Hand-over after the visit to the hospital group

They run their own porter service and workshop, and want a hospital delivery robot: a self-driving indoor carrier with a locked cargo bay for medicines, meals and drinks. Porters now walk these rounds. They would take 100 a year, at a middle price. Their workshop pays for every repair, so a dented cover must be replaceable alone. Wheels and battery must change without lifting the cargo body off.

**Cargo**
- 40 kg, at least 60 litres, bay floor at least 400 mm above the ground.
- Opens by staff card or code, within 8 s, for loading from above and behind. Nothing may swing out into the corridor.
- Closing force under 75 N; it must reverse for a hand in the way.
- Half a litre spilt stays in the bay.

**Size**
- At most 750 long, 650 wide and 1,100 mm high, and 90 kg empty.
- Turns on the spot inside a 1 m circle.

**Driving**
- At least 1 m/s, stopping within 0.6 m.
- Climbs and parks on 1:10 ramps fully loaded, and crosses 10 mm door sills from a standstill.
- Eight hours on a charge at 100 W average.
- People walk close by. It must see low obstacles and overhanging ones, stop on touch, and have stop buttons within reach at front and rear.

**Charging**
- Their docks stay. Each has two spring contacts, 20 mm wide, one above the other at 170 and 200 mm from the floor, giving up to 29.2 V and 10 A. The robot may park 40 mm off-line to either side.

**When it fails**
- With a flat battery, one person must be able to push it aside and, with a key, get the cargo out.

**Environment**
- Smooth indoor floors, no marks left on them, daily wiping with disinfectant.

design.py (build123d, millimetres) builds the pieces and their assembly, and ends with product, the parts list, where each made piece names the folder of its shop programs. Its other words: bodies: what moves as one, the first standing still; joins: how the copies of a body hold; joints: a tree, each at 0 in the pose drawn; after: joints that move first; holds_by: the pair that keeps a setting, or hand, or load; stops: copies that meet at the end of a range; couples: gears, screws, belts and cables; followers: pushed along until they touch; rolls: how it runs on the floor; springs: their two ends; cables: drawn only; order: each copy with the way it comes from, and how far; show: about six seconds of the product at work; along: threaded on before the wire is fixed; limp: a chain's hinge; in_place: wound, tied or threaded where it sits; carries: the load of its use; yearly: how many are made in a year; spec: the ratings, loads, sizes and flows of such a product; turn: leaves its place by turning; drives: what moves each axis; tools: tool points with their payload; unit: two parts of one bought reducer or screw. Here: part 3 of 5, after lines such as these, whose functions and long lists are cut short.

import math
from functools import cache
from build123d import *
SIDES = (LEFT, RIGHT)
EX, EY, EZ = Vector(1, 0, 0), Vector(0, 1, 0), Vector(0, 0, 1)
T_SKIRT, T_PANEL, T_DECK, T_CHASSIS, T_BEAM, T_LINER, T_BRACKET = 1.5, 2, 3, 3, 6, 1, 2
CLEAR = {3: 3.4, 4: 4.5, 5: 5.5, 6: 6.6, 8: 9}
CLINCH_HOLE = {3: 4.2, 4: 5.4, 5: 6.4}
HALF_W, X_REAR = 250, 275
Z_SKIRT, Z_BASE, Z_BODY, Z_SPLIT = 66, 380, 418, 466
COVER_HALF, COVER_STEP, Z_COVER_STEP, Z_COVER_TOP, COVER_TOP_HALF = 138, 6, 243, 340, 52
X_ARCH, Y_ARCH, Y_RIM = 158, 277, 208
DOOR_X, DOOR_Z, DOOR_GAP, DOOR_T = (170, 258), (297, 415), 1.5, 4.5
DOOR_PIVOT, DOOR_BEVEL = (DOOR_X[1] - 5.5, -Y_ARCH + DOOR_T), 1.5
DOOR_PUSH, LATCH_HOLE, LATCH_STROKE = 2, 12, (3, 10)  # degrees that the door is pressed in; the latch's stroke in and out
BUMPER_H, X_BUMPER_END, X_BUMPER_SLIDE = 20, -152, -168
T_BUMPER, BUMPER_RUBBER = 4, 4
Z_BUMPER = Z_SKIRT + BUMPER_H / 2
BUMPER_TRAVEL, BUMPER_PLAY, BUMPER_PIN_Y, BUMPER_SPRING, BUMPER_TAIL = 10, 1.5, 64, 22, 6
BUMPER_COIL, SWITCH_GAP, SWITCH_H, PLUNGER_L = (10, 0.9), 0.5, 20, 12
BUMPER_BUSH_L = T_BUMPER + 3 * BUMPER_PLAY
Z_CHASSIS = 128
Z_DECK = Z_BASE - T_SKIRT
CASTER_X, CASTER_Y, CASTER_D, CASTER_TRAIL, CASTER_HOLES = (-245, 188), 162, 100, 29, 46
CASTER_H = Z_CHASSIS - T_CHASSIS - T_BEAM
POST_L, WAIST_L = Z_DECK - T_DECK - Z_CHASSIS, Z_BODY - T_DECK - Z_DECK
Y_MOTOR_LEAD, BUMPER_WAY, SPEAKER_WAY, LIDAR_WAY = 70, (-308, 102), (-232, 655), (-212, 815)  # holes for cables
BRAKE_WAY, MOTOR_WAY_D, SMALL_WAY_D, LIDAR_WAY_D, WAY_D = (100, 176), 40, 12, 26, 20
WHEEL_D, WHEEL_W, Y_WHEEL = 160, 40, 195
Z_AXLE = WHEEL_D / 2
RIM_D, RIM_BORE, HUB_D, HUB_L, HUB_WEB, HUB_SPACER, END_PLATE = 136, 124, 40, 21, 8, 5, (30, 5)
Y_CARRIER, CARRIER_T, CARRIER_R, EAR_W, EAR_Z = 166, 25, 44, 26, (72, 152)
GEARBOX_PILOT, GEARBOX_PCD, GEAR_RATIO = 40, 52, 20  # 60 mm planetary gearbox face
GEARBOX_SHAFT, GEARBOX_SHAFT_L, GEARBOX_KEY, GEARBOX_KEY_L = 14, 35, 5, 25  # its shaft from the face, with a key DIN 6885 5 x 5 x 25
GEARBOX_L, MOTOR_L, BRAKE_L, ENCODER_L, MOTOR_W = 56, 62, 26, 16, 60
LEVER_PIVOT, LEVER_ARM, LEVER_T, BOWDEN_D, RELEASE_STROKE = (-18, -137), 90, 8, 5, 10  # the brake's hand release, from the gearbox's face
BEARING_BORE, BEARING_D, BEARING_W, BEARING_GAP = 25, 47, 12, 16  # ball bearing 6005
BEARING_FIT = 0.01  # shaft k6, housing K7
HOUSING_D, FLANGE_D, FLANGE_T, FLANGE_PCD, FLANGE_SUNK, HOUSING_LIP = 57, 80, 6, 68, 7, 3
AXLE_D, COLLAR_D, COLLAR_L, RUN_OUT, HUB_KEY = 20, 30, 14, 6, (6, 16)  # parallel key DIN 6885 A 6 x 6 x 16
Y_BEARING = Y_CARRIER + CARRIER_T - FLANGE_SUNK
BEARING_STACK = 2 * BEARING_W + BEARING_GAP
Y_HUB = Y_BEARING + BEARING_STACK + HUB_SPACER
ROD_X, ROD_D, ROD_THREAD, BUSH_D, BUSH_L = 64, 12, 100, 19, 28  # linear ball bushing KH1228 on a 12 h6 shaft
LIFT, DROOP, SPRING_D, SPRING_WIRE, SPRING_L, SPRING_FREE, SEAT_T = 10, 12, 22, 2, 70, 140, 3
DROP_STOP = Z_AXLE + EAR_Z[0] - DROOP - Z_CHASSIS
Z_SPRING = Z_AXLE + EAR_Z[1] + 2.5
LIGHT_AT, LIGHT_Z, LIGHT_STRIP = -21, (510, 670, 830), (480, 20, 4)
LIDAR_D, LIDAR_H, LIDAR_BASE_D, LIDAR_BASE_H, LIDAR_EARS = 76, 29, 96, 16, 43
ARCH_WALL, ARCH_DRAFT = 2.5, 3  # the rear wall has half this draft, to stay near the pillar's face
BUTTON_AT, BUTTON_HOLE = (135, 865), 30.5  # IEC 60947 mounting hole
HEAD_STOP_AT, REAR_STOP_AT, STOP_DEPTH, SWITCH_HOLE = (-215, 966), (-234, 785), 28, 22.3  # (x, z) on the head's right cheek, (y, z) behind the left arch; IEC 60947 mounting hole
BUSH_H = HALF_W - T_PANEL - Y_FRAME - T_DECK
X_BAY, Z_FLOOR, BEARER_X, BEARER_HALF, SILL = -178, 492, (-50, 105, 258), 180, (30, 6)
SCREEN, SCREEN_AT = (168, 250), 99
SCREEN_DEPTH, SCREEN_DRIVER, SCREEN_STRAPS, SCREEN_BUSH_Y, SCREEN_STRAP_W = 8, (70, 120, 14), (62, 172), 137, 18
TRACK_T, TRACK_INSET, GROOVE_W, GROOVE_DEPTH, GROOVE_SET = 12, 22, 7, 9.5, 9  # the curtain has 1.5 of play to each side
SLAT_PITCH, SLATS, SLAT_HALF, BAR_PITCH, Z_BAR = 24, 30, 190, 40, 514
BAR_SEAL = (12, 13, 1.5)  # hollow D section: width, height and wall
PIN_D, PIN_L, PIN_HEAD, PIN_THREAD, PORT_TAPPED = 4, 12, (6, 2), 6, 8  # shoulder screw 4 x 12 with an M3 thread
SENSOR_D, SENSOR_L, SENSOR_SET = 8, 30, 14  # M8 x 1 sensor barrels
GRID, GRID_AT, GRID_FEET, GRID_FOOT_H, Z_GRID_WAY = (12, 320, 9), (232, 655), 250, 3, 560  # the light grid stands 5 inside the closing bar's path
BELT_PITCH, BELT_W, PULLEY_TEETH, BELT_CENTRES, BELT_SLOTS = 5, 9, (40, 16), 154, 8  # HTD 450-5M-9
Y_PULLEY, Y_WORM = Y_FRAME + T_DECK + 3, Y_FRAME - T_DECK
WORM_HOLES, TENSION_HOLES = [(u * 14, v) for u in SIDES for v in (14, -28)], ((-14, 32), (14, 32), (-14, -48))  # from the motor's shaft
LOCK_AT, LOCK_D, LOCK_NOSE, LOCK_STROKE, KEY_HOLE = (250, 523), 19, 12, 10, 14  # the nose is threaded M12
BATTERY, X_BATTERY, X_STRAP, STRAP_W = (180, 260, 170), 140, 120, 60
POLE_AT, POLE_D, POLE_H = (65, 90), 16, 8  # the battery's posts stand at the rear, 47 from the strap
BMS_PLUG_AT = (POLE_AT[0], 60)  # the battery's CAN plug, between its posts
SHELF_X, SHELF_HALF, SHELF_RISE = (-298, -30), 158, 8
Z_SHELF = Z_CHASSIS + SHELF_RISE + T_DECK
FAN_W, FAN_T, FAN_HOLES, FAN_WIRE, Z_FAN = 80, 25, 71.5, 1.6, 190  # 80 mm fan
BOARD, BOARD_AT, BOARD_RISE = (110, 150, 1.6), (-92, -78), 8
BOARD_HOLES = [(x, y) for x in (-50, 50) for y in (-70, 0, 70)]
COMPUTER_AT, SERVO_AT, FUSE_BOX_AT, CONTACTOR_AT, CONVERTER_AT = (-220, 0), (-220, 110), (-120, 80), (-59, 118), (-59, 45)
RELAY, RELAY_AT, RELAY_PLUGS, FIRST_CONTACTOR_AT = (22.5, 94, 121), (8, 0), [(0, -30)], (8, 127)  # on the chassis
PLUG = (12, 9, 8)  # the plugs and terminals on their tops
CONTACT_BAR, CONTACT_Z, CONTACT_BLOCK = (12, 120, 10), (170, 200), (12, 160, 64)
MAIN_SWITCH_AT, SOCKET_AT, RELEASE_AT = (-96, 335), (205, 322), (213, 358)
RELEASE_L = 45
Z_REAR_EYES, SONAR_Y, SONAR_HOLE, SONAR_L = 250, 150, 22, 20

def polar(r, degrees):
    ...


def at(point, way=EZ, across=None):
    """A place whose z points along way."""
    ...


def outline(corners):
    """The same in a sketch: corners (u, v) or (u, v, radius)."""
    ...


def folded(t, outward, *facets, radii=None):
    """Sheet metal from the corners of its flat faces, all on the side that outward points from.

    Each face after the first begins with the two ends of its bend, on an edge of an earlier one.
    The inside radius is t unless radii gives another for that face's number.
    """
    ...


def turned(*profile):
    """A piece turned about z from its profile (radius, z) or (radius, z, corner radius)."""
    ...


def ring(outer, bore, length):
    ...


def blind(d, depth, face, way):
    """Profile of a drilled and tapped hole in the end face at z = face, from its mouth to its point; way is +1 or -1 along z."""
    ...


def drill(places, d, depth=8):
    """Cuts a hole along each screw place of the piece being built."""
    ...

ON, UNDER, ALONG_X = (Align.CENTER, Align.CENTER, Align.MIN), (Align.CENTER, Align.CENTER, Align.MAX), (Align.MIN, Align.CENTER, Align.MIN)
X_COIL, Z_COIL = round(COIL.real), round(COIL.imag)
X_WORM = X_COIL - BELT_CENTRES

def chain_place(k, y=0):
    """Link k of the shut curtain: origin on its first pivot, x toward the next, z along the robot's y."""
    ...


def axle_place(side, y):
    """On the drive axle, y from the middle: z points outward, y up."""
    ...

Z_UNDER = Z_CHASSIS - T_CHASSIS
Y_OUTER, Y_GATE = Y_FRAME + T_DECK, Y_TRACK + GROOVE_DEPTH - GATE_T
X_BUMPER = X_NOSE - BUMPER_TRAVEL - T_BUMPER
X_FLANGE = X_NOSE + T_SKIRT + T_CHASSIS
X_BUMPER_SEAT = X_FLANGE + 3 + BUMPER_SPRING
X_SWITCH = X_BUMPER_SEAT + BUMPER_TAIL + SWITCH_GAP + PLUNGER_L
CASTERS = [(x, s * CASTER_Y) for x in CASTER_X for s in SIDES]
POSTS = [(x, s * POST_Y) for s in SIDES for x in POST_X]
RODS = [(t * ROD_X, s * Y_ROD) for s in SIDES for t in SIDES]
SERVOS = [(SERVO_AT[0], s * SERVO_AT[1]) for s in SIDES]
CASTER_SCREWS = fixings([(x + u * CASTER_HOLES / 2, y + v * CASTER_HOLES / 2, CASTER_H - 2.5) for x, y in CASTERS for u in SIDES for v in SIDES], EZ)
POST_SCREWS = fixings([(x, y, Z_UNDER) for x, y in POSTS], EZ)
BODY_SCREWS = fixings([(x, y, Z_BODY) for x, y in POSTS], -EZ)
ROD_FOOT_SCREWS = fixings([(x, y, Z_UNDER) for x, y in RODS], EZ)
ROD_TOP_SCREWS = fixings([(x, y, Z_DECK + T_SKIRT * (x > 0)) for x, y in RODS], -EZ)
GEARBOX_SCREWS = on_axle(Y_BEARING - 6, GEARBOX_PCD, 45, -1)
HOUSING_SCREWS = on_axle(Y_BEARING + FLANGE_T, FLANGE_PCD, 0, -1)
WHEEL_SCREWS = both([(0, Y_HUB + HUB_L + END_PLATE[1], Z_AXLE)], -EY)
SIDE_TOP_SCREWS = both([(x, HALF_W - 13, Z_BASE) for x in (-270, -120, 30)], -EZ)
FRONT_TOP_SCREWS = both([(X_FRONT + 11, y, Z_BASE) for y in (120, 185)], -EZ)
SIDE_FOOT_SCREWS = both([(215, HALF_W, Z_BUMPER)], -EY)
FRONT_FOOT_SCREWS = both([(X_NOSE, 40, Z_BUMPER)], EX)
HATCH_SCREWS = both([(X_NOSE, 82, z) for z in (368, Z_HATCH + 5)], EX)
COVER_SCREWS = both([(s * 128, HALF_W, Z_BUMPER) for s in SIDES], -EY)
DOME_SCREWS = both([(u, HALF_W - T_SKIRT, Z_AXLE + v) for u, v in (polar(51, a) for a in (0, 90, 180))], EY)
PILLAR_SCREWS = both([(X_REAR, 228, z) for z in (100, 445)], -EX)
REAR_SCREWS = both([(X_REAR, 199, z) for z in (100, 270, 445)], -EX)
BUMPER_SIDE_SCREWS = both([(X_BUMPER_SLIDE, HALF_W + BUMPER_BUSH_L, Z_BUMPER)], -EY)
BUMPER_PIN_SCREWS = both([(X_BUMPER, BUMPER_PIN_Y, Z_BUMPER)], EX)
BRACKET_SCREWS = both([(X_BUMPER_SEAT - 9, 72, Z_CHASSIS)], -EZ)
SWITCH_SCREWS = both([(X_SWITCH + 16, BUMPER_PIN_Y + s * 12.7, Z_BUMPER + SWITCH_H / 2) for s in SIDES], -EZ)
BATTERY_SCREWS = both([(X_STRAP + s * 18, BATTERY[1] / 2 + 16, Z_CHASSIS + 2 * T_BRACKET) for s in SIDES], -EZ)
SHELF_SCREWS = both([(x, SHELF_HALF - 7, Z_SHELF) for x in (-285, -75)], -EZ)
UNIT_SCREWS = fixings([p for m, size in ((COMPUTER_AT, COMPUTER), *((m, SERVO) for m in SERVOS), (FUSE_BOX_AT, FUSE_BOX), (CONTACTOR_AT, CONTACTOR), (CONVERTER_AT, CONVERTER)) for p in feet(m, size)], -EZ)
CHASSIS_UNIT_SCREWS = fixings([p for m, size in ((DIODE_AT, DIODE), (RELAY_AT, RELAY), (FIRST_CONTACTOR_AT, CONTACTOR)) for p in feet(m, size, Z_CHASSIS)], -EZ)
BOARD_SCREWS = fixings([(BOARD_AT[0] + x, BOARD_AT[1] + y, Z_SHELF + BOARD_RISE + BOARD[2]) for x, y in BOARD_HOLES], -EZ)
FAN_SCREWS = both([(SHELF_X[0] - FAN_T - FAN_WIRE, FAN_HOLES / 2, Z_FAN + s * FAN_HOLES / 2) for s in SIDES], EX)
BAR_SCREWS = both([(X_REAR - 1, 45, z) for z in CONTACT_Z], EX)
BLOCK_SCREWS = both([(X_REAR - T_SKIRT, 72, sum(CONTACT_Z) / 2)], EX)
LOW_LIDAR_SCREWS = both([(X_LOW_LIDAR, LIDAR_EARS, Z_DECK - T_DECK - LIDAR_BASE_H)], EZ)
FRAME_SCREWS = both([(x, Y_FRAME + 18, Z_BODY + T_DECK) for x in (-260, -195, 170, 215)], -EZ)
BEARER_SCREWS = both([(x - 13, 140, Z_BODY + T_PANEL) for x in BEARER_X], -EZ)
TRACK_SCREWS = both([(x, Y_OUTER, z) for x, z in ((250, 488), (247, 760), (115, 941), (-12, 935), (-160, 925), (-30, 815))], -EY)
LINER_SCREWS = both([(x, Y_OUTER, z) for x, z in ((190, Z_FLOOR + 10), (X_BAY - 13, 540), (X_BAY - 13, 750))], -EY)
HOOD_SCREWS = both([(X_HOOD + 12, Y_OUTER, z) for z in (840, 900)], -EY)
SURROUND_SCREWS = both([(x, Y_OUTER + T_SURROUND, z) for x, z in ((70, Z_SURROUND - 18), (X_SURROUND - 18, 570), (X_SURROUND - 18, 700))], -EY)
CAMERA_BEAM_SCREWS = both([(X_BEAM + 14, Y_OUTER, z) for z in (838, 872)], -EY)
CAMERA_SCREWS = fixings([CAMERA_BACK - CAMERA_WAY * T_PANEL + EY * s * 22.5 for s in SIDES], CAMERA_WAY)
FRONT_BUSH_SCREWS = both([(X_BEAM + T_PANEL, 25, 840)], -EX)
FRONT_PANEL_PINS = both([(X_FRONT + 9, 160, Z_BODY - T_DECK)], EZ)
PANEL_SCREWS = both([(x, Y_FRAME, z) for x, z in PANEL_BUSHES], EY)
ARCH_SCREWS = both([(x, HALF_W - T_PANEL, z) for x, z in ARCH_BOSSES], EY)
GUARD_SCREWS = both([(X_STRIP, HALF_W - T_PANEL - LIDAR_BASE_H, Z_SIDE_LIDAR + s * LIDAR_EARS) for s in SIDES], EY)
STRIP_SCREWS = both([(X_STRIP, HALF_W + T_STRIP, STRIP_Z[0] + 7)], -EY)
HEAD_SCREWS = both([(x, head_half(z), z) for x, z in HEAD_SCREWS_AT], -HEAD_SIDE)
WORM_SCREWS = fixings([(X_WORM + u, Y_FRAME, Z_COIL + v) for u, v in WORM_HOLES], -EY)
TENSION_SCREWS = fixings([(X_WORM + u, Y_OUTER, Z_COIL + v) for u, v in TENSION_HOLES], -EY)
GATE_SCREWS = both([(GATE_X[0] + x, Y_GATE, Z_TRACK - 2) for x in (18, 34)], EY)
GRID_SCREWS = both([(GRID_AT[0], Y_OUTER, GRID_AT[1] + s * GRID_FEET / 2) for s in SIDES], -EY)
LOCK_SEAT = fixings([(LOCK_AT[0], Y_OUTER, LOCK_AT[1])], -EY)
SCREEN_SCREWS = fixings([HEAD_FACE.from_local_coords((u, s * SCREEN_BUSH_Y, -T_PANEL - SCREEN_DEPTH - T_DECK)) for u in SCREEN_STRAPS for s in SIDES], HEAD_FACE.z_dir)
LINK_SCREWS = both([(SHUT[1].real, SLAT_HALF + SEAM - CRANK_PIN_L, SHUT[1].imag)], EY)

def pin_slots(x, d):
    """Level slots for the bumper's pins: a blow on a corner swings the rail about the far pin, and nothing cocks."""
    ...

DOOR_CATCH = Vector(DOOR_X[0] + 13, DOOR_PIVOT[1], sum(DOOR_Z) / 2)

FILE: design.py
def make_bumper_bracket():
    """Seats the bumper's springs and carries its two switches."""
    x, y, z0, z1 = X_BUMPER_SEAT, BUMPER_PIN_Y + 22, Z_BUMPER - SWITCH_H / 2 - T_BRACKET, Z_UNDER - T_BRACKET
    with BuildPart() as bracket:
        add(folded(T_BRACKET, -EX, [(x, -y, z0), (x, y, z0), (x, y, z1), (x, -y, z1)], [(x, -y, z1), (x, y, z1), (x - 17, y, z1), (x - 17, -y, z1)],
                   [(x, -y, z0), (x, y, z0), (X_SWITCH + 24, y - 4, z0), (X_SWITCH + 24, 4 - y, z0)]))
        extrude(pin_slots(x, 6.6), amount=T_BRACKET, mode=Mode.SUBTRACT)
        drill(BRACKET_SCREWS, CLINCH_HOLE[4])
        drill(SWITCH_SCREWS, CLINCH_HOLE[3], SWITCH_H + 4)
    return bracket.part


BUMPER_COLLAR, BUMPER_PIN_L = (x - X_BUMPER - T_BUMPER for x in (X_FLANGE, X_BUMPER_SEAT + BUMPER_TAIL))


def make_bumper_pin():
    collar, end = BUMPER_COLLAR, BUMPER_PIN_L
    return turned((3.7, 0), (4, 0.3), (4, collar), (6, collar), (6, collar + 3), (3, collar + 3), (3, end - 0.5), (2.5, end), (0, end), *blind(3, 8, 0, 1)[::-1])


def make_bumper_bush():
    """The bumper's rear end slides on it."""
    return turned((2.1, 0), (3.5, 0), (3.5, BUMPER_BUSH_L - BUMPER_PLAY), (5.5, BUMPER_BUSH_L - BUMPER_PLAY), (5.5, BUMPER_BUSH_L), (2.1, BUMPER_BUSH_L))


def make_contact_block():
    """Insulates the two charging bars from the rear cover."""
    t, l, h = CONTACT_BLOCK
    with BuildPart() as block:
        with BuildSketch(Plane.YZ.offset(X_REAR)):
            with Locations((0, sum(CONTACT_Z) / 2)):
                RectangleRounded(l, h, 8)
        extrude(amount=t)
        chamfer(block.faces().sort_by(Axis.X)[-1].edges(), 2)
        with Locations(*[(X_REAR + t + 1, 0, z) for z in CONTACT_Z]):
            Box(CONTACT_BAR[0] + 2, CONTACT_BAR[1] + 0.6, CONTACT_BAR[2] + 0.6, mode=Mode.SUBTRACT)
        drill(BAR_SCREWS, 8.5)
        drill(BLOCK_SCREWS, 2.3, 11)
    return block.part


def make_contact_sleeve():
    """Carries the current through the block, so that the cable's lug is clamped on metal alone."""
    stem = CONTACT_BLOCK[0] / 2
    return turned((2.1, 0), (4, 0), (4, stem), (6, stem), (6, stem + 1), (2.1, stem + 1))


def make_charging_bar():
    with BuildPart() as bar:
        Box(*CONTACT_BAR, align=(Align.MIN, Align.CENTER, Align.CENTER))
        add([at((0, p.Y, 0), EX) * turned((0, 0), *blind(4, 6, 0, 1)) for p, _ in BAR_SCREWS[::2]], mode=Mode.SUBTRACT)
    return bar.part


def carrier_edge():
    """The gearbox's flange, a yoke over it, and an ear for each rod."""
    (low, top), r, outer, inner = EAR_Z, CARRIER_R, ROD_X + EAR_W / 2, ROD_X - EAR_W / 2
    half = [(r, -r, r - 4), (r, low, 8), (outer, low, 2), (outer, top, 2), (inner, top, 2), (inner, low + EAR_W, 12)]
    return half + [(-x, y, radius) for x, y, radius in half[::-1]]


def make_wheel_carrier():
    seat = CARRIER_T - FLANGE_SUNK
    with BuildPart() as carrier:
        with BuildSketch():
            add(outline(carrier_edge()))
            Circle(GEARBOX_PILOT / 2, mode=Mode.SUBTRACT)
        extrude(amount=CARRIER_T)
        with Locations((0, 0, seat)):
            Cylinder(FLANGE_D / 2, FLANGE_SUNK, align=ON, mode=Mode.SUBTRACT)
            with PolarLocations(GEARBOX_PCD / 2, 4, 45):
                CounterBoreHole(CLEAR[5] / 2, 4.75, 6)
            with PolarLocations(FLANGE_PCD / 2, 4):
                Hole(2.5)
        with Locations(*[at((s * ROD_X, z, CARRIER_T / 2), EY * way) for s in SIDES for z, way in zip(EAR_Z, SIDES)]):
            CounterSinkHole(BUSH_D / 2, BUSH_D / 2 + 0.5, EAR_Z[1] - EAR_Z[0], 90)
    return carrier.part


def make_bearing_housing():
    r, end, seat = HOUSING_D / 2, BEARING_STACK + HOUSING_LIP, (BEARING_D - BEARING_FIT) / 2
    with BuildPart() as housing:
        add(turned((seat + 0.5, 0), (FLANGE_D / 2 - 0.52, 0), (FLANGE_D / 2 - 0.02, 0.5), (FLANGE_D / 2 - 0.02, FLANGE_T), (r, FLANGE_T), (r, end - 1), (r - 1, end),
                   (seat - 3, end), (seat - 3, BEARING_STACK), (seat, BEARING_STACK), (seat, 0.5)))
        with Locations((0, 0, FLANGE_T)), PolarLocations(FLANGE_PCD / 2, 4):
            Hole(CLEAR[5] / 2)
    return housing.part


def make_outer_spacer():
    return ring(BEARING_D - 0.2, BEARING_D - 6, BEARING_GAP)


def make_inner_spacer():
    return ring(COLLAR_D, BEARING_BORE + 0.2, BEARING_GAP)


def make_hub_spacer():
    return ring(COLLAR_D, AXLE_D + 0.2, HUB_SPACER)


def make_end_plate():
    """Clamps hub, spacers and inner rings against the shaft's collar."""
    return ring(END_PLATE[0], 8.5, END_PLATE[1])


AXLE_END, GEARBOX_REACH = Y_HUB - Y_BEARING + HUB_L - 1, GEARBOX_SHAFT_L - (Y_BEARING - Y_CARRIER)
KEY_AT, KEYWAY_END, SHAFT_BORE_END = Y_HUB - Y_BEARING + 1 + HUB_KEY[1] / 2, GEARBOX_REACH + 1, GEARBOX_REACH + 5


def make_wheel_shaft():
    """It takes the gearbox's keyed shaft; the keyway runs out in a cross hole between the bearings. z = 0 is the shoulder for the first bearing."""
    r, seat, collar, bore, step = AXLE_D / 2 - 0.01, (BEARING_BORE + BEARING_FIT) / 2, COLLAR_D / 2, GEARBOX_SHAFT / 2, BEARING_STACK - 0.5
    with BuildPart() as shaft:
        add(turned((bore + 0.5, -COLLAR_L), (collar - 0.5, -COLLAR_L), (collar, 0.5 - COLLAR_L), (collar, 0), (seat, 0), (seat, step - 0.5), (seat - 0.5, step), (r, step), (r, AXLE_END - 1), (r - 1, AXLE_END),
                   *blind(8, 18, AXLE_END, -1), (0, SHAFT_BORE_END), (bore, SHAFT_BORE_END), (bore, 0.5 - COLLAR_L)))
        with Locations((0, 0, -COLLAR_L)):
            Box(bore + 2.3, GEARBOX_KEY, COLLAR_L + KEYWAY_END, align=ALONG_X, mode=Mode.SUBTRACT)
        drill([(Vector(seat, 0, KEYWAY_END), -EX)], RUN_OUT, seat)
        with BuildSketch(Plane.YZ.offset(AXLE_D / 2 - 3.5)):
            with Locations((0, KEY_AT)):
                SlotOverall(HUB_KEY[1], HUB_KEY[0], rotation=90)
        extrude(amount=4, mode=Mode.SUBTRACT)
    return shaft.part


def make_wheel_hub():
    """Dished, so that the tyre stands over the bearings. z = 0 bears on the spacer."""
    inner, r, rim = Y_WHEEL - Y_HUB, AXLE_D / 2, RIM_D / 2
    with BuildPart() as hub:
        add(turned((r + 0.5, 0), (RIM_BORE / 2 - 1, 0), (RIM_BORE / 2, -1), (RIM_BORE / 2, inner), (rim - 0.5, inner), (rim, inner + 0.5), (rim, HUB_WEB - 2), (rim - 2, HUB_WEB),
                   (HUB_D / 2 + 3, HUB_WEB), (HUB_D / 2, HUB_WEB + 3), (HUB_D / 2, HUB_L - 0.5), (HUB_D / 2 - 0.5, HUB_L), (r, HUB_L), (r, 0.5)))
        Box(r + 2.8, HUB_KEY[0], HUB_L, align=ALONG_X, mode=Mode.SUBTRACT)
    return hub.part


def make_tyre():
    r, crown = WHEEL_D / 2, 0.5
    return turned((RIM_D / 2 + 0.03, 0), (r - crown, 0, 3), (r, WHEEL_W / 2), (r - crown, WHEEL_W, 3), (RIM_D / 2 + 0.03, WHEEL_W))


def make_guide_rod():
    """Linear shaft, hardened and ground as sold, with soft ends; its upper part is threaded M12 for the preload nut."""
    r = ROD_D / 2
    return turned((r - 0.5, 0), (r, 0.5), (r, POST_L - 1), (r - 1, POST_L), *blind(6, 15, POST_L, -1), *blind(6, 15, 0, 1)[::-1])


def make_spring_seat():
    """Guides the spring; its end is the stop for the wheel's rise."""
    sleeve = SPRING_D / 2 - SPRING_WIRE - 0.5
    return turned((ROD_D / 2 + 0.15, LIFT), (sleeve, LIFT), (sleeve, SPRING_L), (SPRING_D / 2, SPRING_L), (SPRING_D / 2, SPRING_L + SEAT_T), (ROD_D / 2 + 0.15, SPRING_L + SEAT_T))


def make_suspension_spring():
    return ring(SPRING_D, SPRING_D - 2 * SPRING_WIRE, SPRING_L)


def make_bumper_spring():
    return ring(BUMPER_COIL[0], BUMPER_COIL[0] - 2 * BUMPER_COIL[1], BUMPER_SPRING)


def make_drop_stop():
    return ring(CARRIER_T - 1, ROD_D + 0.4, DROP_STOP)


def make_base_board():
    """Switches contactors, lock, lights and fan, drives the shutter, reads its sensors, and links stop buttons and bumper to the safety relay."""
    with BuildPart() as board:
        with BuildSketch():
            Rectangle(*BOARD[:2])
            with Locations(*BOARD_HOLES):
                Circle(1.6, mode=Mode.SUBTRACT)
        extrude(amount=BOARD[2])
    return board.part

# ======================================================================== Bought parts, to their catalogue sizes
@cache
def make_screw(standard):
    kind, size = standard.split()
    d, length = (float(v) for v in size.lstrip("M").split("x"))
    r, tip = d / 2, 0.12 * d
    shank = [(0, -length), (r - tip, -length), (r, tip - length)]
    if kind == "TAPPING":
        return turned((0, -length), (0.3, -length), (r, 0.8 * d - length), (r, 0), (0.95 * d, 0), (0.95 * d, 0.5 * d), (0.62 * d, 0.83 * d), (0, 0.83 * d))
    cap = {3: 5.5, 4: 7, 5: 8.5, 6: 10, 8: 13}[d] / 2
    button = {3: 5.7, 4: 7.6, 5: 9.5, 6: 10.5, 8: 14}[d] / 2
    head = {"ISO4762": [(r, 0), (cap, 0), (cap, 0.9 * d), (cap - 0.1 * d, d), (0, d)], "ISO10642": [(r, -0.62 * d), (1.12 * d, 0), (0, 0)], "ISO4026": [(r, 0), (0, 0)],
            "ISO7380": [(r, 0), (button, 0), (button, 0.1 * d), (0.7 * button, 0.42 * d, 0.6 * d), (0.4 * d, 0.55 * d), (0, 0.55 * d)]}[kind]
    with BuildPart() as screw:
        add(turned(*shank, *head))
        with BuildSketch(Plane.XY.offset(head[-1][1])):
            RegularPolygon(0.3 * d if kind != "ISO4762" else 0.42 * d, 6, major_radius=False)
        extrude(amount=-0.35 * d, mode=Mode.SUBTRACT)
    return screw.part


def make_nut(d, flats, height):
    with BuildPart() as nut:
        with BuildSketch():
            RegularPolygon(flats / 2, 6, major_radius=False)
            Circle(d / 2, mode=Mode.SUBTRACT)
        extrude(amount=height)
    return nut.part


@cache
def make_clinch_nut(d):
    body, height, shank = {3: 3.15, 4: 3.95, 5: 4.35}[d], {3: 1.5, 4: 2, 5: 2}[d], CLINCH_HOLE[d] / 2
    return turned((d / 2, -0.9), (shank, -0.9), (shank, 0), (body, 0), (body, height), (d / 2, height))


def make_weld_bush():
    return turned((0, 0), (4, 0), (4, BUSH_H), (2, BUSH_H), (2, BUSH_H - 12), (0, BUSH_H - 12))


def make_weld_stud():
    """Its neck drops into a keyhole of the side frame."""
    neck = BUSH_H + T_DECK + 0.6
    return turned((0, 0), (5, 0), (5, BUSH_H), (2.5, BUSH_H), (2.5, neck), (4, neck), (4, neck + 1), (3, neck + 2), (0, neck + 2))


def make_preload_nut():
    with BuildPart() as nut:
        add([make_nut(12, 18, 10.8), turned((6, 10.8), (8.5, 10.8), (7.2, 14.4), (6, 14.4))])
    return nut.part


def make_bearing_ring(outer, bore, width):
    """Inner or outer ring; the edges that go onto a seat are broken."""
    a, b, c = bore / 2, outer / 2, 0.03 * width + 0.1
    return turned((a + c, 0), (b - c, 0), (b, c), (b, width - c), (b - c, width), (a + c, width), (a, width - c), (a, c))


def make_grommet(hole, t):
    """Pushed into a hole in sheet of thickness t, whose near face is z = 0."""
    r = hole / 2
    return turned((r - 3, 1.5), (r + 2, 1.5, 1), (r + 2, 0), (r, 0), (r, -t), (r + 0.6, -t), (r - 0.5, -t - 2), (r - 3, -t - 2))


def make_rod_bush():
    """Its balls are not drawn. z = 0 is flush with the ear."""
    bore, r = ROD_D / 2 + 0.02, BUSH_D / 2 + 0.02
    return turned((bore, 0), (r, 0), (r, 1 - BUSH_L), (r - 0.5, -BUSH_L), (bore, -BUSH_L))


def make_hub_key():
    with BuildPart() as key:
        with BuildSketch(Plane.YZ.offset(AXLE_D / 2 - 3.5)):
            SlotOverall(HUB_KEY[1], HUB_KEY[0], rotation=90)
        extrude(amount=HUB_KEY[0])
    return key.part


def drive_case(start, length, corner, bore):
    """One length of the gearmotor's square case, behind its face at z = 0."""
    with BuildPart() as case:
        with BuildSketch(Plane.XY.offset(-start)):
            RectangleRounded(MOTOR_W, MOTOR_W, corner)
            Circle(bore / 2, mode=Mode.SUBTRACT)
        extrude(amount=-length)
    return case.part


def make_gearbox_case():
    with BuildPart() as case:
        add(drive_case(0, GEARBOX_L, 8, 20.2))
        add(ring(GEARBOX_PILOT - 0.04, 20.2, 3))
        with Locations((0, 0, -14)):
            Cylinder(24, GEARBOX_L - 14, align=UNDER, mode=Mode.SUBTRACT)
        with PolarLocations(GEARBOX_PCD / 2, 4, 45):
            Hole(2.5, 10)
    return case.part


def make_gearbox_output():
    """The planet carrier with its keyed shaft."""
    end = GEARBOX_SHAFT_L
    with BuildPart() as output:
        add(turned((0, end), (GEARBOX_SHAFT / 2 - 0.51, end), (GEARBOX_SHAFT / 2 - 0.01, end - 0.5), (GEARBOX_SHAFT / 2 - 0.01, 3), (10, 3), (10, -14.1), (23.5, -14.1),
                   (23.5, 0.1 - GEARBOX_L), (5.3, 0.1 - GEARBOX_L), (5.3, -30), (0, -30)))
        with Locations((0, 0, end - 2.5 - GEARBOX_KEY_L)):
            Box(GEARBOX_SHAFT / 2 + 2, GEARBOX_KEY, GEARBOX_KEY_L, align=ALONG_X)
    return output.part


def make_motor_stator():
    with BuildPart() as stator:
        add(drive_case(GEARBOX_L, MOTOR_L, 10, 10.2))
        with Locations((0, 0, -GEARBOX_L - MOTOR_L / 2)):
            Cylinder(16, MOTOR_L - 16, mode=Mode.SUBTRACT)
        with Locations(at((0, MOTOR_W / 2, Y_MOTOR_LEAD - Y_CARRIER), EY, EX)):
            Box(14, 26, 4, align=ON)
    return stator.part


def make_motor_rotor():
    """With the sun pinion on one end and the brake's and encoder's hubs on the other."""
    front, rear, end = -GEARBOX_L - 8.1, 8.1 - GEARBOX_L - MOTOR_L, 6 - GEARBOX_L - MOTOR_L - BRAKE_L - ENCODER_L
    return turned((0, -31), (5, -31), (5, front), (15.5, front), (15.5, rear), (5, rear), (5, end), (0, end))


def make_motor_brake():
    """With the pivots of its release lever, and a lug for the cable's sheath."""
    (x, z), front = LEVER_PIVOT, -GEARBOX_L - MOTOR_L
    with BuildPart() as brake:
        add(drive_case(-front, BRAKE_L, 14, 10.4))
        with Locations(at((x, 0, z), EY)):
            Cylinder(2, MOTOR_W + 6)
        with BuildSketch(Plane.XY.offset(front)):
            with Locations((x + LEVER_ARM + 8, 0)):
                Rectangle(LEVER_ARM - MOTOR_W / 2, 12, align=(Align.MAX, Align.CENTER))
            with Locations((x + LEVER_ARM, 0)):
                Circle(BOWDEN_D / 2 + 0.5, mode=Mode.SUBTRACT)
        extrude(amount=-3)
    return brake.part


def make_brake_lever():
    """A yoke over the brake; pulled toward the lug, it lifts the armature off the disc."""
    (x, z), half = LEVER_PIVOT, MOTOR_W / 2
    side = [(x + LEVER_ARM + 6, 5), (half + 5, 5), (half + 5, half + 3, 6), (x - 5, half + 3), (x - 5, half + 0.2), (half + 2, half + 0.2, 3)]
    with BuildPart() as lever:
        with BuildSketch(Plane.XY.offset(z)):
            add(outline(side + [(c[0], -c[1], *c[2:]) for c in side[::-1]]))
        extrude(amount=LEVER_T / 2, both=True)
        with Locations(at((x, 0, z), EY)):
            Cylinder(2.05, MOTOR_W + 6, mode=Mode.SUBTRACT)
    return lever.part


def make_motor_encoder():
    z = -GEARBOX_L - MOTOR_L - BRAKE_L
    return turned((5.2, z), (26, z), (26, z - ENCODER_L, 3), (0, z - ENCODER_L), (0, z + 5 - ENCODER_L), (5.2, z + 5 - ENCODER_L))


def make_caster_plate():
    """Its top is z = 0."""
    with BuildPart() as plate:
        with BuildSketch():
            RectangleRounded(60, 60, 5)
            with GridLocations(CASTER_HOLES, CASTER_HOLES, 2, 2):
                Circle(3.25, mode=Mode.SUBTRACT)
        extrude(amount=-2.5)
        add(turned((0, -2.5), (22, -2.5), (22, -9), (6, -9), (6, -15.2), (10, -15.2), (10, -17), (0, -17)))
    return plate.part


def make_caster_fork():
    axle = CASTER_D / 2 - CASTER_H
    with BuildPart() as fork:
        add(Pos(0, 0, -15.1) * ring(44, 12.2, 6))
        with BuildSketch(Plane.XZ.offset(14), Plane.XZ.offset(-16.5)):
            add(outline([(-14, -12), (14, -12), (CASTER_TRAIL + 11, axle - 9, 8), (CASTER_TRAIL - 10, axle - 9, 8)]))
        extrude(amount=2.5)
        with Locations(at((CASTER_TRAIL, 0, axle), EY)):
            Cylinder(4, 33)
    return fork.part


def make_caster_wheel():
    r = CASTER_D / 2
    return turned((4.05, -13.9), (10, -13.9), (10, -9), (r - 9, -9), (r - 9, -12), (r, -12, 6), (r, 12, 6), (r - 9, 12), (r - 9, 9), (10, 9), (10, 13.9), (4.05, 13.9))


def make_lidar():
    with BuildPart() as lidar:
        Cylinder(LIDAR_BASE_D / 2, LIDAR_BASE_H, align=UNDER)
        with GridLocations(0, 2 * LIDAR_EARS, 1, 2):
            Hole(CLEAR[3] / 2)
        Cylinder(LIDAR_D / 2, LIDAR_H, align=ON)
        fillet(lidar.edges().sort_by(Axis.Z)[-1], 2)
    return lidar.part


def block(size, corner=3):
    with BuildPart() as piece:
        with BuildSketch():
            RectangleRounded(*size[:2], corner)
        extrude(amount=size[2])
    return piece.part


def keyed_plugs(plugs, z):
    with BuildSketch(Plane.XY.offset(z)) as plan:
        with Locations(*plugs):
            Rectangle(*PLUG[:2])
            Rectangle(3, PLUG[1] / 2 + 1, align=(Align.CENTER, Align.MIN))
    return plan.sketch


def footed_box(size, plugs, fins=0):
    """A cased unit with a foot at each end, and keyed plugs in the sockets on its top."""
    l, w, h = size
    with BuildPart() as unit:
        add([block(size), block((l + 22, min(w, 40), 3))])
        with GridLocations(l + 12, 0, 2, 1):
            Hole(CLEAR[4] / 2)
        extrude(keyed_plugs(plugs, h), amount=PLUG[2])
        if fins:
            with Locations((0, 0, h)), GridLocations(0, 10, 1, fins):
                Box(l, 5, 8, align=UNDER, mode=Mode.SUBTRACT)
    return unit.part


TERMINALS = [(X_BATTERY + POLE_AT[0], s * POLE_AT[1], Z_CHASSIS + T_BRACKET + BATTERY[2] + POLE_H) for s in SIDES]


def make_battery():
    with BuildPart() as battery:
        add(block(BATTERY, 6))
        with Locations(*[(x - X_BATTERY, y, BATTERY[2]) for x, y, _ in TERMINALS]):
            Cylinder(POLE_D / 2, POLE_H, align=ON)
        extrude(keyed_plugs([BMS_PLUG_AT], BATTERY[2]), amount=PLUG[2])
    return battery.part


def make_terminal_boot():
    """Stretched over post and lug; the cable leaves through its neck. z = 0 is the post's top."""
    r = POLE_D / 2 - 0.2
    return turned((r, -POLE_H), (r + 2.5, -POLE_H), (r + 2.5, 4, 2), (6, 4), (6, 8), (4.5, 8), (4.5, 2), (r, 2))


def make_fan():
    with BuildPart() as fan:
        add(block((FAN_W, FAN_W, FAN_T), 5))
        Hole(FAN_W / 2 - 2)
        with GridLocations(FAN_HOLES, FAN_HOLES, 2, 2):
            Hole(CLEAR[4] / 2)
        Cylinder(16, FAN_T - 2, align=ON)
        Box(FAN_W - 2, 4, 2, align=ON)
        with Locations((0, 0, 13)), PolarLocations(25, 7):
            Box(22, 16, 1.2, rotation=(40, 0, 0))
    return fan.part


def make_fan_guard():
    with BuildPart() as guard:
        with BuildSketch():
            with PolarLocations(FAN_HOLES / math.sqrt(2), 4, 45):
                Circle(4)
                Circle(CLEAR[4] / 2, mode=Mode.SUBTRACT)
            for r in range(FAN_W // 2 - 2, 0, -6):
                add(Face(Wire.make_circle(r), [Wire.make_circle(r - FAN_WIRE)]))
            for angle in (45, 135):
                Rectangle(FAN_HOLES * math.sqrt(2) - 6, FAN_WIRE, rotation=angle)
        extrude(amount=FAN_WIRE)
    return guard.part


def make_sensor():
    return turned((0, 0), (SENSOR_D / 2, 0), (SENSOR_D / 2, SENSOR_L), (0, SENSOR_L))


def make_magnet():
    return turned((0, 0), (3, 0), (3, 3), (0, 3))


def under_glass(size, lap, depth):
    """A unit whose glass fills an opening in the head; its wider back is taped to the underside."""
    with BuildPart() as unit:
        with BuildSketch():
            RectangleRounded(*size, 2.5)
        extrude(amount=-T_PANEL)
        with Locations((0, 0, -T_PANEL)):
            Box(size[0] + 2 * lap, size[1] + 2 * lap, depth, align=UNDER)
    return unit.part


def make_touch_screen():
    """A 10.1 inch panel behind its cover glass; the driver board lies between the straps."""
    with BuildPart() as screen:
        add(under_glass(SCREEN, 5, SCREEN_DEPTH))
        with Locations((sum(SCREEN_STRAPS) / 2 - SCREEN_AT, 0, -T_PANEL - SCREEN_DEPTH)):
            Box(*SCREEN_DRIVER, align=UNDER)
    return screen.part


def make_camera():
    with BuildPart() as camera:
        with BuildSketch():
            SlotOverall(90, 25)
        extrude(amount=25)
        with GridLocations(45, 0, 2, 1):
            Cylinder(1.5, 5, align=ON, mode=Mode.SUBTRACT)
    return camera.part


def make_speaker():
    return turned((22, 0), (27, 0), (27, 3), (14, 10), (14, 18), (0, 18), (0, 7), (8, 7))


def make_arch_button():
    return turned((0, 4), (12, 4), (13, 3), (13, 2), (13.5, 2), (13.5, 4), (16, 4), (19, 1), (19, 0), (15, 0), (15, -18), (0, -18))


def make_stop_button():
    return turned((0, 18), (16, 17, 6), (20, 11), (10, 10), (10, 3), (14.5, 3), (14.5, 0), (11, 0), (11, -STOP_DEPTH), (0, -STOP_DEPTH))


def make_main_switch():
    with BuildPart() as switch:
        add(turned((0, 8), (14.5, 8), (14.5, 0), (11, 0), (11, -30), (0, -30)))
        Box(28, 7, 15, align=ON)
    return switch.part


def make_charge_socket():
    return turned((9, 3), (14, 3), (14, 0), (11.9, 0), (11.9, -1.6), (12.5, -1.6), (11.9, -6), (11.9, -24), (0, -24), (0, -12), (9, -12))


def make_sonar():
    r = SONAR_HOLE / 2 - 0.1
    return turned((0, 2), (r + 1, 2), (r + 2, 0), (r, 0), (r, -1.6), (r + 0.6, -1.6), (r, -6), (r, -SONAR_L), (0, -SONAR_L))


def make_release_case():
    """Both Bowden cables and the switch's lead leave its inner end."""
    return turned((4.05, 2), (14, 2), (14, 0), (11, 0), (11, -RELEASE_L), (6, -RELEASE_L), (6, -30), (7, -30), (7, RELEASE_STROKE - 24), (4.05, RELEASE_STROKE - 24))


def make_release_knob():
    return turned((0, 19), (12, 19, 2), (12, 14, 1), (4, 14), (4, -24), (6.9, -24), (6.9, -30), (0, -30))


LATCH_REACH = -HALF_W - DOOR_CATCH.Y


def make_latch_case():
    r, (press, throw) = LATCH_HOLE / 2 - 0.1, LATCH_STROKE
    return turned((3.55, 16), (r, 16), (r, 2), (r + 2, 2), (r + 2, 0), (r, 0), (r, -1.6), (r + 0.6, -1.6), (r, -6), (r, -20), (0, -20), (0, -press), (4.6, -press), (4.6, 3 + throw), (3.55, 3 + throw))


def make_latch_plunger():
    """Its tip is a magnet."""
    return turned((0, LATCH_REACH), (3.5, LATCH_REACH), (3.5, 3), (4.5, 3), (4.5, 0), (0, 0))


def make_pilot_pin():
    """A self-clinching stud; its head lies flush in the deck's underside, z = 0."""
    return turned((0, 0), (2, 0), (2, 9.5), (1.5, 10), (0, 10))


def make_switch_case():
    """A plunger switch with overtravel; z = 0 is the plunger's face, x is up."""
    with BuildPart() as case:
        Box(SWITCH_H, 36, 24, align=UNDER)
        with Locations((0, 0, -2)):
            Cylinder(3.5, 2 + BUMPER_TRAVEL, align=UNDER, mode=Mode.SUBTRACT)
        Hole(2.55, 2)
        drill([(Vector(SWITCH_H / 2, s * 12.7, -16), -EX) for s in SIDES], CLEAR[3], SWITCH_H + 1)
    return case.part


def make_switch_plunger():
    return turned((0, PLUNGER_L), (2.5, PLUNGER_L), (2.5, -2), (3.4, -2), (3.4, -4), (0, -4))


def make_lock_case():
    """z = 0 bears on the side frame, and the nose screws into the track. The key's barrel ends just inside the arch."""
    r, nose, barrel, end = LOCK_D / 2, T_DECK + TRACK_T, KEY_HOLE / 2 - 0.5, Y_OUTER + ARCH_WALL + 1.5 - Y_ARCH
    with BuildPart() as case:
        add(turned((0, end), (barrel, end), (barrel, -48), (r, -48), (r, 0), (LOCK_NOSE / 2, 0), (LOCK_NOSE / 2, nose), (4.05, nose), (4.05, -12), (6, -12), (6, -22 - LOCK_STROKE), (0, -22 - LOCK_STROKE)))
        with Locations((0, 0, end)):
            Box(2, 8, 12, align=ON, mode=Mode.SUBTRACT)
    return case.part


def make_lock_bolt():
    tip = Y_OUTER - SLAT_HALF + LOCK_STROKE / 2
    return turned((0, tip), (3, tip), (4, tip - 1), (4, -12), (5.9, -12), (5.9, -22), (0, -22))


def make_glide_pin():
    """Its shoulder seats on the slat's end, z = 0, and so sets the curtain's width and the roller's end play."""
    r, (head, t) = PIN_D / 2, PIN_HEAD
    with BuildPart() as pin:
        add(turned((0, -PIN_THREAD), (1.2, -PIN_THREAD), (1.5, 0.3 - PIN_THREAD), (1.5, 0), (r, 0), (r, PIN_L), (head / 2, PIN_L), (head / 2, PIN_L + t), (0, PIN_L + t)))
        with BuildSketch(Plane.XY.offset(PIN_L + t)):
            RegularPolygon(1, 6, major_radius=False)
        extrude(amount=-1.5, mode=Mode.SUBTRACT)
    return pin.part


def make_light_grid():
    """It stands on two tapped feet, z = 0, clear of the tub's rim; its lowest beam is 5 over the sill."""
    with BuildPart() as grid:
        with Locations((0, 0, GRID_FOOT_H)):
            add(block(GRID, 2))
        with GridLocations(0, GRID_FEET, 1, 2):
            Cylinder(5, GRID_FOOT_H, align=ON)
            Cylinder(2, 7, align=ON, mode=Mode.SUBTRACT)
    return grid.part


def make_bar_seal():
    """Drawn at its free height; the sill presses it in by 1. Its back is x = 0."""
    w, h, wall = BAR_SEAL
    with BuildPart() as seal:
        with BuildSketch():
            for inset, mode in ((0, Mode.ADD), (wall, Mode.SUBTRACT)):
                r = w / 2 - inset
                add(outline([(inset, -r), (h - inset, -r, r - 0.5), (h - inset, r, r - 0.5), (inset, r)]), mode=mode)
        extrude(amount=SLAT_HALF, both=True)
    return seal.part


def make_worm_case():
    """z = 0 is its mounting face; the motor hangs along -y."""
    with BuildPart() as case:
        with Locations((0, -9, 0)):
            Box(40, 58, 34, align=UNDER)
        with Locations(at((0, -38, -17), -EY)):
            Cylinder(15.5, 57, align=ON)
        Hole(4.05, 3)
        with Locations((0, 0, -3)):
            Cylinder(9, 26, align=UNDER, mode=Mode.SUBTRACT)
        with Locations(*WORM_HOLES):
            Hole(2, 8)
    return case.part


def make_worm_output():
    with BuildPart() as output:
        add(turned((0, 22), (4, 22), (4, -3.1), (8.9, -3.1), (8.9, -28.9), (0, -28.9)))
        with Locations((-3, 0, 5)):
            Box(2, 8, 17, align=(Align.MAX, Align.CENTER, Align.MIN), mode=Mode.SUBTRACT)
    return output.part


def pulley_r(teeth):
    return teeth * BELT_PITCH / math.pi / 2 - 0.57


def make_pulley(teeth, bore, screw):
    r = pulley_r(teeth)
    with BuildPart() as pulley:
        add(turned((bore / 2, 0), (r + 3, 0), (r + 3, 1.5), (r, 1.5), (r, 12.5), (r + 3, 12.5), (r + 3, 14), (bore / 2, 14)))
        with Locations((0, 0, 7)), PolarLocations(r - 0.6, teeth, 180 / teeth):
            Cylinder(1.5, 11, mode=Mode.SUBTRACT)
        drill([(Vector(-r, 0, 7), EX)], screw, r)
    return pulley.part


def make_belt():
    def loop(grow):
        (a, b), c = (pulley_r(t) + grow for t in PULLEY_TEETH), BELT_CENTRES
        u = math.degrees(math.acos((a - b) / c))
        big, small = [Vector(polar(a, 180 + t)) for t in (u, 180, -u)], [Vector(polar(b, 180 + t)) - EX * c for t in (-u, 0, u)]
        return Face(Wire([Edge.make_three_point_arc(*big), Edge.make_line(big[2], small[0]), Edge.make_three_point_arc(*small), Edge.make_line(small[2], big[0])]))
    with BuildPart() as belt:
        with BuildSketch():
            add(loop(1.7))
            add(loop(0), mode=Mode.SUBTRACT)
        extrude(amount=BELT_W / 2, both=True)
    return belt.part


def make_light_strip():
    with BuildPart() as strip:
        Box(*LIGHT_STRIP, align=UNDER)
    return strip.part


# ======================================================================== Where the copies stand; left before right
# Machine screws, shoulder screws and set screws go in with medium thread locker.
SCREWS = {
    "Caster screw": ("ISO7380 M6x8", CASTER_SCREWS), "Post screw": ("ISO4762 M8x20", POST_SCREWS), "Body screw": ("ISO4762 M8x60", BODY_SCREWS),
    "Rod foot screw": ("ISO7380 M6x16", ROD_FOOT_SCREWS), "Rod top screw": ("ISO7380 M6x16", ROD_TOP_SCREWS),
    "Gearbox screw": ("ISO4762 M5x20", GEARBOX_SCREWS), "Housing screw": ("ISO4762 M5x20", HOUSING_SCREWS), "Wheel screw": ("ISO7380 M8x20", WHEEL_SCREWS),
    "Skirt top screw": ("ISO7380 M4x8", SIDE_TOP_SCREWS + FRONT_TOP_SCREWS), "Skirt foot screw": ("ISO7380 M4x8", SIDE_FOOT_SCREWS + FRONT_FOOT_SCREWS),
    "Hatch screw": ("ISO7380 M4x8", HATCH_SCREWS), "Cover screw": ("ISO7380 M4x8", COVER_SCREWS), "Dome screw": ("TAPPING 2.9x9.5", DOME_SCREWS),
    "Pillar screw": ("ISO7380 M4x6", PILLAR_SCREWS), "Rear screw": ("ISO7380 M4x6", REAR_SCREWS),
    "Bumper slide screw": ("ISO7380 M4x16", BUMPER_SIDE_SCREWS), "Bumper pin screw": ("ISO10642 M3x10", BUMPER_PIN_SCREWS),
    "Bracket screw": ("ISO7380 M4x8", BRACKET_SCREWS), "Switch screw": ("ISO4762 M3x25", SWITCH_SCREWS),
    "Battery screw": ("ISO4762 M5x10", BATTERY_SCREWS), "Shelf screw": ("ISO7380 M5x16", SHELF_SCREWS), "Unit screw": ("ISO7380 M4x8", UNIT_SCREWS + CHASSIS_UNIT_SCREWS),
    "Board screw": ("ISO7380 M3x6", BOARD_SCREWS), "Fan screw": ("ISO4762 M4x35", FAN_SCREWS),
    "Contact screw": ("ISO4762 M4x12", BAR_SCREWS), "Block screw": ("TAPPING 2.9x9.5", BLOCK_SCREWS), "Low lidar screw": ("ISO4762 M3x20", LOW_LIDAR_SCREWS),
    "Frame screw": ("ISO7380 M4x8", FRAME_SCREWS), "Bearer screw": ("ISO7380 M4x8", BEARER_SCREWS), "Track screw": ("ISO7380 M4x12", TRACK_SCREWS),
    "Liner screw": ("ISO7380 M4x6", LINER_SCREWS), "Hood screw": ("ISO7380 M4x18", HOOD_SCREWS), "Surround screw": ("ISO7380 M4x16", SURROUND_SCREWS),
    "Camera beam screw": ("ISO7380 M4x8", CAMERA_BEAM_SCREWS), "Camera screw": ("ISO7380 M3x5", CAMERA_SCREWS),
    "Front bush screw": ("ISO7380 M4x10", FRONT_BUSH_SCREWS), "Panel screw": ("ISO7380 M4x10", PANEL_SCREWS),
    "Arch screw": ("TAPPING 4.2x16", ARCH_SCREWS), "Guard screw": ("TAPPING 2.9x25", GUARD_SCREWS), "Strip screw": ("ISO7380 M3x6", STRIP_SCREWS),
    "Head screw": ("ISO7380 M4x8", HEAD_SCREWS), "Worm motor screw": ("ISO7380 M4x10", WORM_SCREWS), "Link screw": ("ISO4762 M4x16", LINK_SCREWS),
    "Screen screw": ("ISO7380 M4x8", SCREEN_SCREWS), "Tension screw": ("ISO7380 M4x8", TENSION_SCREWS), "Gate screw": ("ISO7380 M4x16", GATE_SCREWS), "Grid screw": ("ISO7380 M4x8", GRID_SCREWS),
}


def behind(places, grip):
    return [at(p + way * grip, way) for p, way in places]


def on_axles(y, shift=Location()):
    return [axle_place(s, y) * shift for s in SIDES]


def on_sides(x, y, z):
    return [at((x, s * y, z), EY * s, EX * -s) for s in SIDES]


def set_screw(place, r):
    """A set screw along the place's -x, its tip on a flat at r from the axis."""
    return place * at((-r - 6, 0, 0), -EX)


COIL_PLACE = chain_place(0)
WORM_PLACE = at((X_WORM, Y_WORM, Z_COIL), EY, -EX)
RELEASE_PLACE, LATCH_PLACE = (at((x, -HALF_W, z), -EY) for x, z in (RELEASE_AT, (DOOR_CATCH.X, DOOR_CATCH.Z)))
LOCK_PLACE = at(*LOCK_SEAT[0], EX)
BUMPER_PINS = [p + way * T_BUMPER for p, way in BUMPER_PIN_SCREWS]
CASTER_TOPS = [Pos(x, y, CASTER_H) for x, y in CASTERS]
CHAIN = range(2, 3 + SLATS)
NUTS = {  # self-clinching: the thread, the piece that holds them, and their places
    "Chassis nut": (4, "Chassis", behind(SIDE_FOOT_SCREWS + FRONT_FOOT_SCREWS + COVER_SCREWS + HATCH_SCREWS[1::2], T_SKIRT + T_CHASSIS)
                    + behind(BUMPER_SIDE_SCREWS, BUMPER_BUSH_L + T_SKIRT + T_CHASSIS) + behind(CHASSIS_UNIT_SCREWS, 3 + T_CHASSIS)),
    "Tray nut": (5, "Chassis", behind(SHELF_SCREWS, T_DECK + SHELF_RISE + T_CHASSIS) + behind(BATTERY_SCREWS, 2 * T_BRACKET + T_CHASSIS)),
    "Bracket nut": (4, "Bumper bracket", behind(BRACKET_SCREWS, T_CHASSIS + T_BRACKET)), "Switch nut": (3, "Bumper bracket", behind(SWITCH_SCREWS, SWITCH_H + T_BRACKET)),
    "Shelf nut": (4, "Shelf", behind(UNIT_SCREWS, 3 + T_DECK) + behind(FAN_SCREWS, FAN_WIRE + FAN_T + T_DECK)),
    "Lidar deck nut": (4, "Lidar deck", behind(SIDE_TOP_SCREWS + FRONT_TOP_SCREWS + HATCH_SCREWS[::2], T_SKIRT + T_DECK)),
    "Cargo deck nut": (4, "Cargo deck", behind(FRAME_SCREWS, 2 * T_DECK) + behind(BEARER_SCREWS, T_PANEL + T_DECK)),
    "Liner nut": (4, "Bay liner", behind(LINER_SCREWS, T_DECK + T_LINER)), "Hood nut": (4, "Coil hood", behind(HOOD_SCREWS, T_DECK + TRACK_T + T_LINER)),
    "Camera beam nut": (4, "Camera beam", behind(CAMERA_BEAM_SCREWS, T_DECK + T_PANEL)), "Motor plate nut": (4, "Motor plate", behind(TENSION_SCREWS, 2 * T_DECK)),
}
GROMMETS = {  # the hole, the sheet's thickness, and their places
    **{name: (SMALL_WAY_D, T_CHASSIS, [Pos(x, s * y, Z_CHASSIS) for s in SIDES]) for name, (x, y) in (("Bumper grommet", BUMPER_WAY), ("Brake grommet", BRAKE_WAY))},
    "Grid grommet": (SMALL_WAY_D, T_DECK, on_sides(GRID_AT[0], Y_OUTER, Z_GRID_WAY)),
    "Motor grommet": (MOTOR_WAY_D, T_CHASSIS, [Pos(0, s * Y_MOTOR_LEAD, Z_CHASSIS) for s in SIDES]),
    "Frame grommet": (LIDAR_WAY_D, T_DECK, on_sides(LIDAR_WAY[0], Y_OUTER, LIDAR_WAY[1])),
    "Panel grommet": (WAY_D, T_PANEL, on_sides(BUTTON_AT[0], HALF_W, BUTTON_AT[1])),
}
PLACES = {
    **{name: [at(p, -way) for p, way in places] for name, (_, places) in SCREWS.items()},
    **{name: places for name, (_, _, places) in (NUTS | GROMMETS).items()},
    "Caster beam": [Pos(x, 0, CASTER_H) for x in CASTER_X], "Caster plate": CASTER_TOPS, "Caster fork": CASTER_TOPS,
    "Caster wheel": [at((x + CASTER_TRAIL, y, CASTER_D / 2), EY) for x, y in CASTERS],
    "Post": [Pos(x, y, Z_CHASSIS) for x, y in POSTS], "Waist post": [Pos(x, y, Z_DECK) for x, y in POSTS],
    "Guide rod": [Pos(x, y, Z_CHASSIS) for x, y in RODS], "Drop stop": [Pos(x, y, Z_CHASSIS) for x, y in RODS],
    "Rod bush": [at((x, y, Z_AXLE + z), EZ * way) for x, y in RODS for z, way in zip(EAR_Z, (-1, 1))],
    "Spring washer": [Pos(x, y, Z_SPRING - 2.5) for x, y in RODS], "Suspension spring": [Pos(x, y, Z_SPRING) for x, y in RODS],
    "Spring seat": [Pos(x, y, Z_SPRING) for x, y in RODS], "Preload nut": [Pos(x, y, Z_SPRING + SPRING_L + SEAT_T) for x, y in RODS],
    **dict.fromkeys(("Wheel carrier", "Gearbox case", "Gearbox output", "Motor stator", "Motor rotor", "Motor encoder"), on_axles(Y_CARRIER)),
    **dict.fromkeys(("Motor brake", "Brake lever"), [at((0, s * Y_CARRIER, Z_AXLE), EY * s, EX) for s in SIDES]),

    **dict.fromkeys(("Bearing housing", "Wheel shaft"), on_axles(Y_BEARING)),
    **dict.fromkeys(("Wheel bearing inner", "Wheel bearing outer"), [axle_place(s, Y_BEARING + d) for s in SIDES for d in (0, BEARING_W + BEARING_GAP)]),
    **dict.fromkeys(("Inner spacer", "Outer spacer"), on_axles(Y_BEARING + BEARING_W)),
    "Hub key": on_axles(Y_BEARING + KEY_AT), "Hub spacer": on_axles(Y_HUB - HUB_SPACER), "Wheel hub": on_axles(Y_HUB), "Tyre": on_axles(Y_WHEEL), "End plate": on_axles(Y_HUB + HUB_L),
    "Wheel cover": [Rot(0, 0, a) for a in (0, 180)], "Wheel dome": on_axles(HALF_W), "Cover ledge": on_sides(0, HALF_W - 2 * T_SKIRT, Z_COVER_TOP + 4),
    "Skirt nut": [p for s in SIDES for p in behind([f for f in PILLAR_SCREWS + REAR_SCREWS if f[0].Y * s > 0], 2 * T_SKIRT)],
    "Door pin": [Pos(*DOOR_PIVOT, z - 10) for z in DOOR_Z], "Door magnet": [at(DOOR_CATCH, -EY)],
    "Bumper pin": [at(p, EX) for p in BUMPER_PINS], "Bumper spring": [at((X_FLANGE + 3, p.Y, p.Z), EX) for p in BUMPER_PINS],
    **dict.fromkeys(("Bumper switch", "Bumper switch plunger"), [at((X_SWITCH, p.Y, p.Z), -EX, EZ) for p in BUMPER_PINS]),
    "Bumper bush": on_sides(X_BUMPER_SLIDE, HALF_W, Z_BUMPER),
    "Shelf spacer": [Pos(p.X, p.Y, Z_CHASSIS) for p, _ in SHELF_SCREWS], "Board standoff": [Pos(p.X, p.Y, Z_SHELF - T_DECK) for p, _ in BOARD_SCREWS],
    "Servo drive": [Pos(*m, Z_SHELF) for m in SERVOS], "Charging bar": [Pos(X_REAR + CONTACT_BLOCK[0] / 2, 0, z) for z in CONTACT_Z],
    "Contactor": [Pos(*FIRST_CONTACTOR_AT, Z_CHASSIS), Pos(*CONTACTOR_AT, Z_SHELF)], "Terminal boot": [Pos(*p) for p in TERMINALS],
    "Floor bearer": [Pos(x, 0, Z_BODY) for x in BEARER_X], "Front panel pin": behind(FRONT_PANEL_PINS, 0),
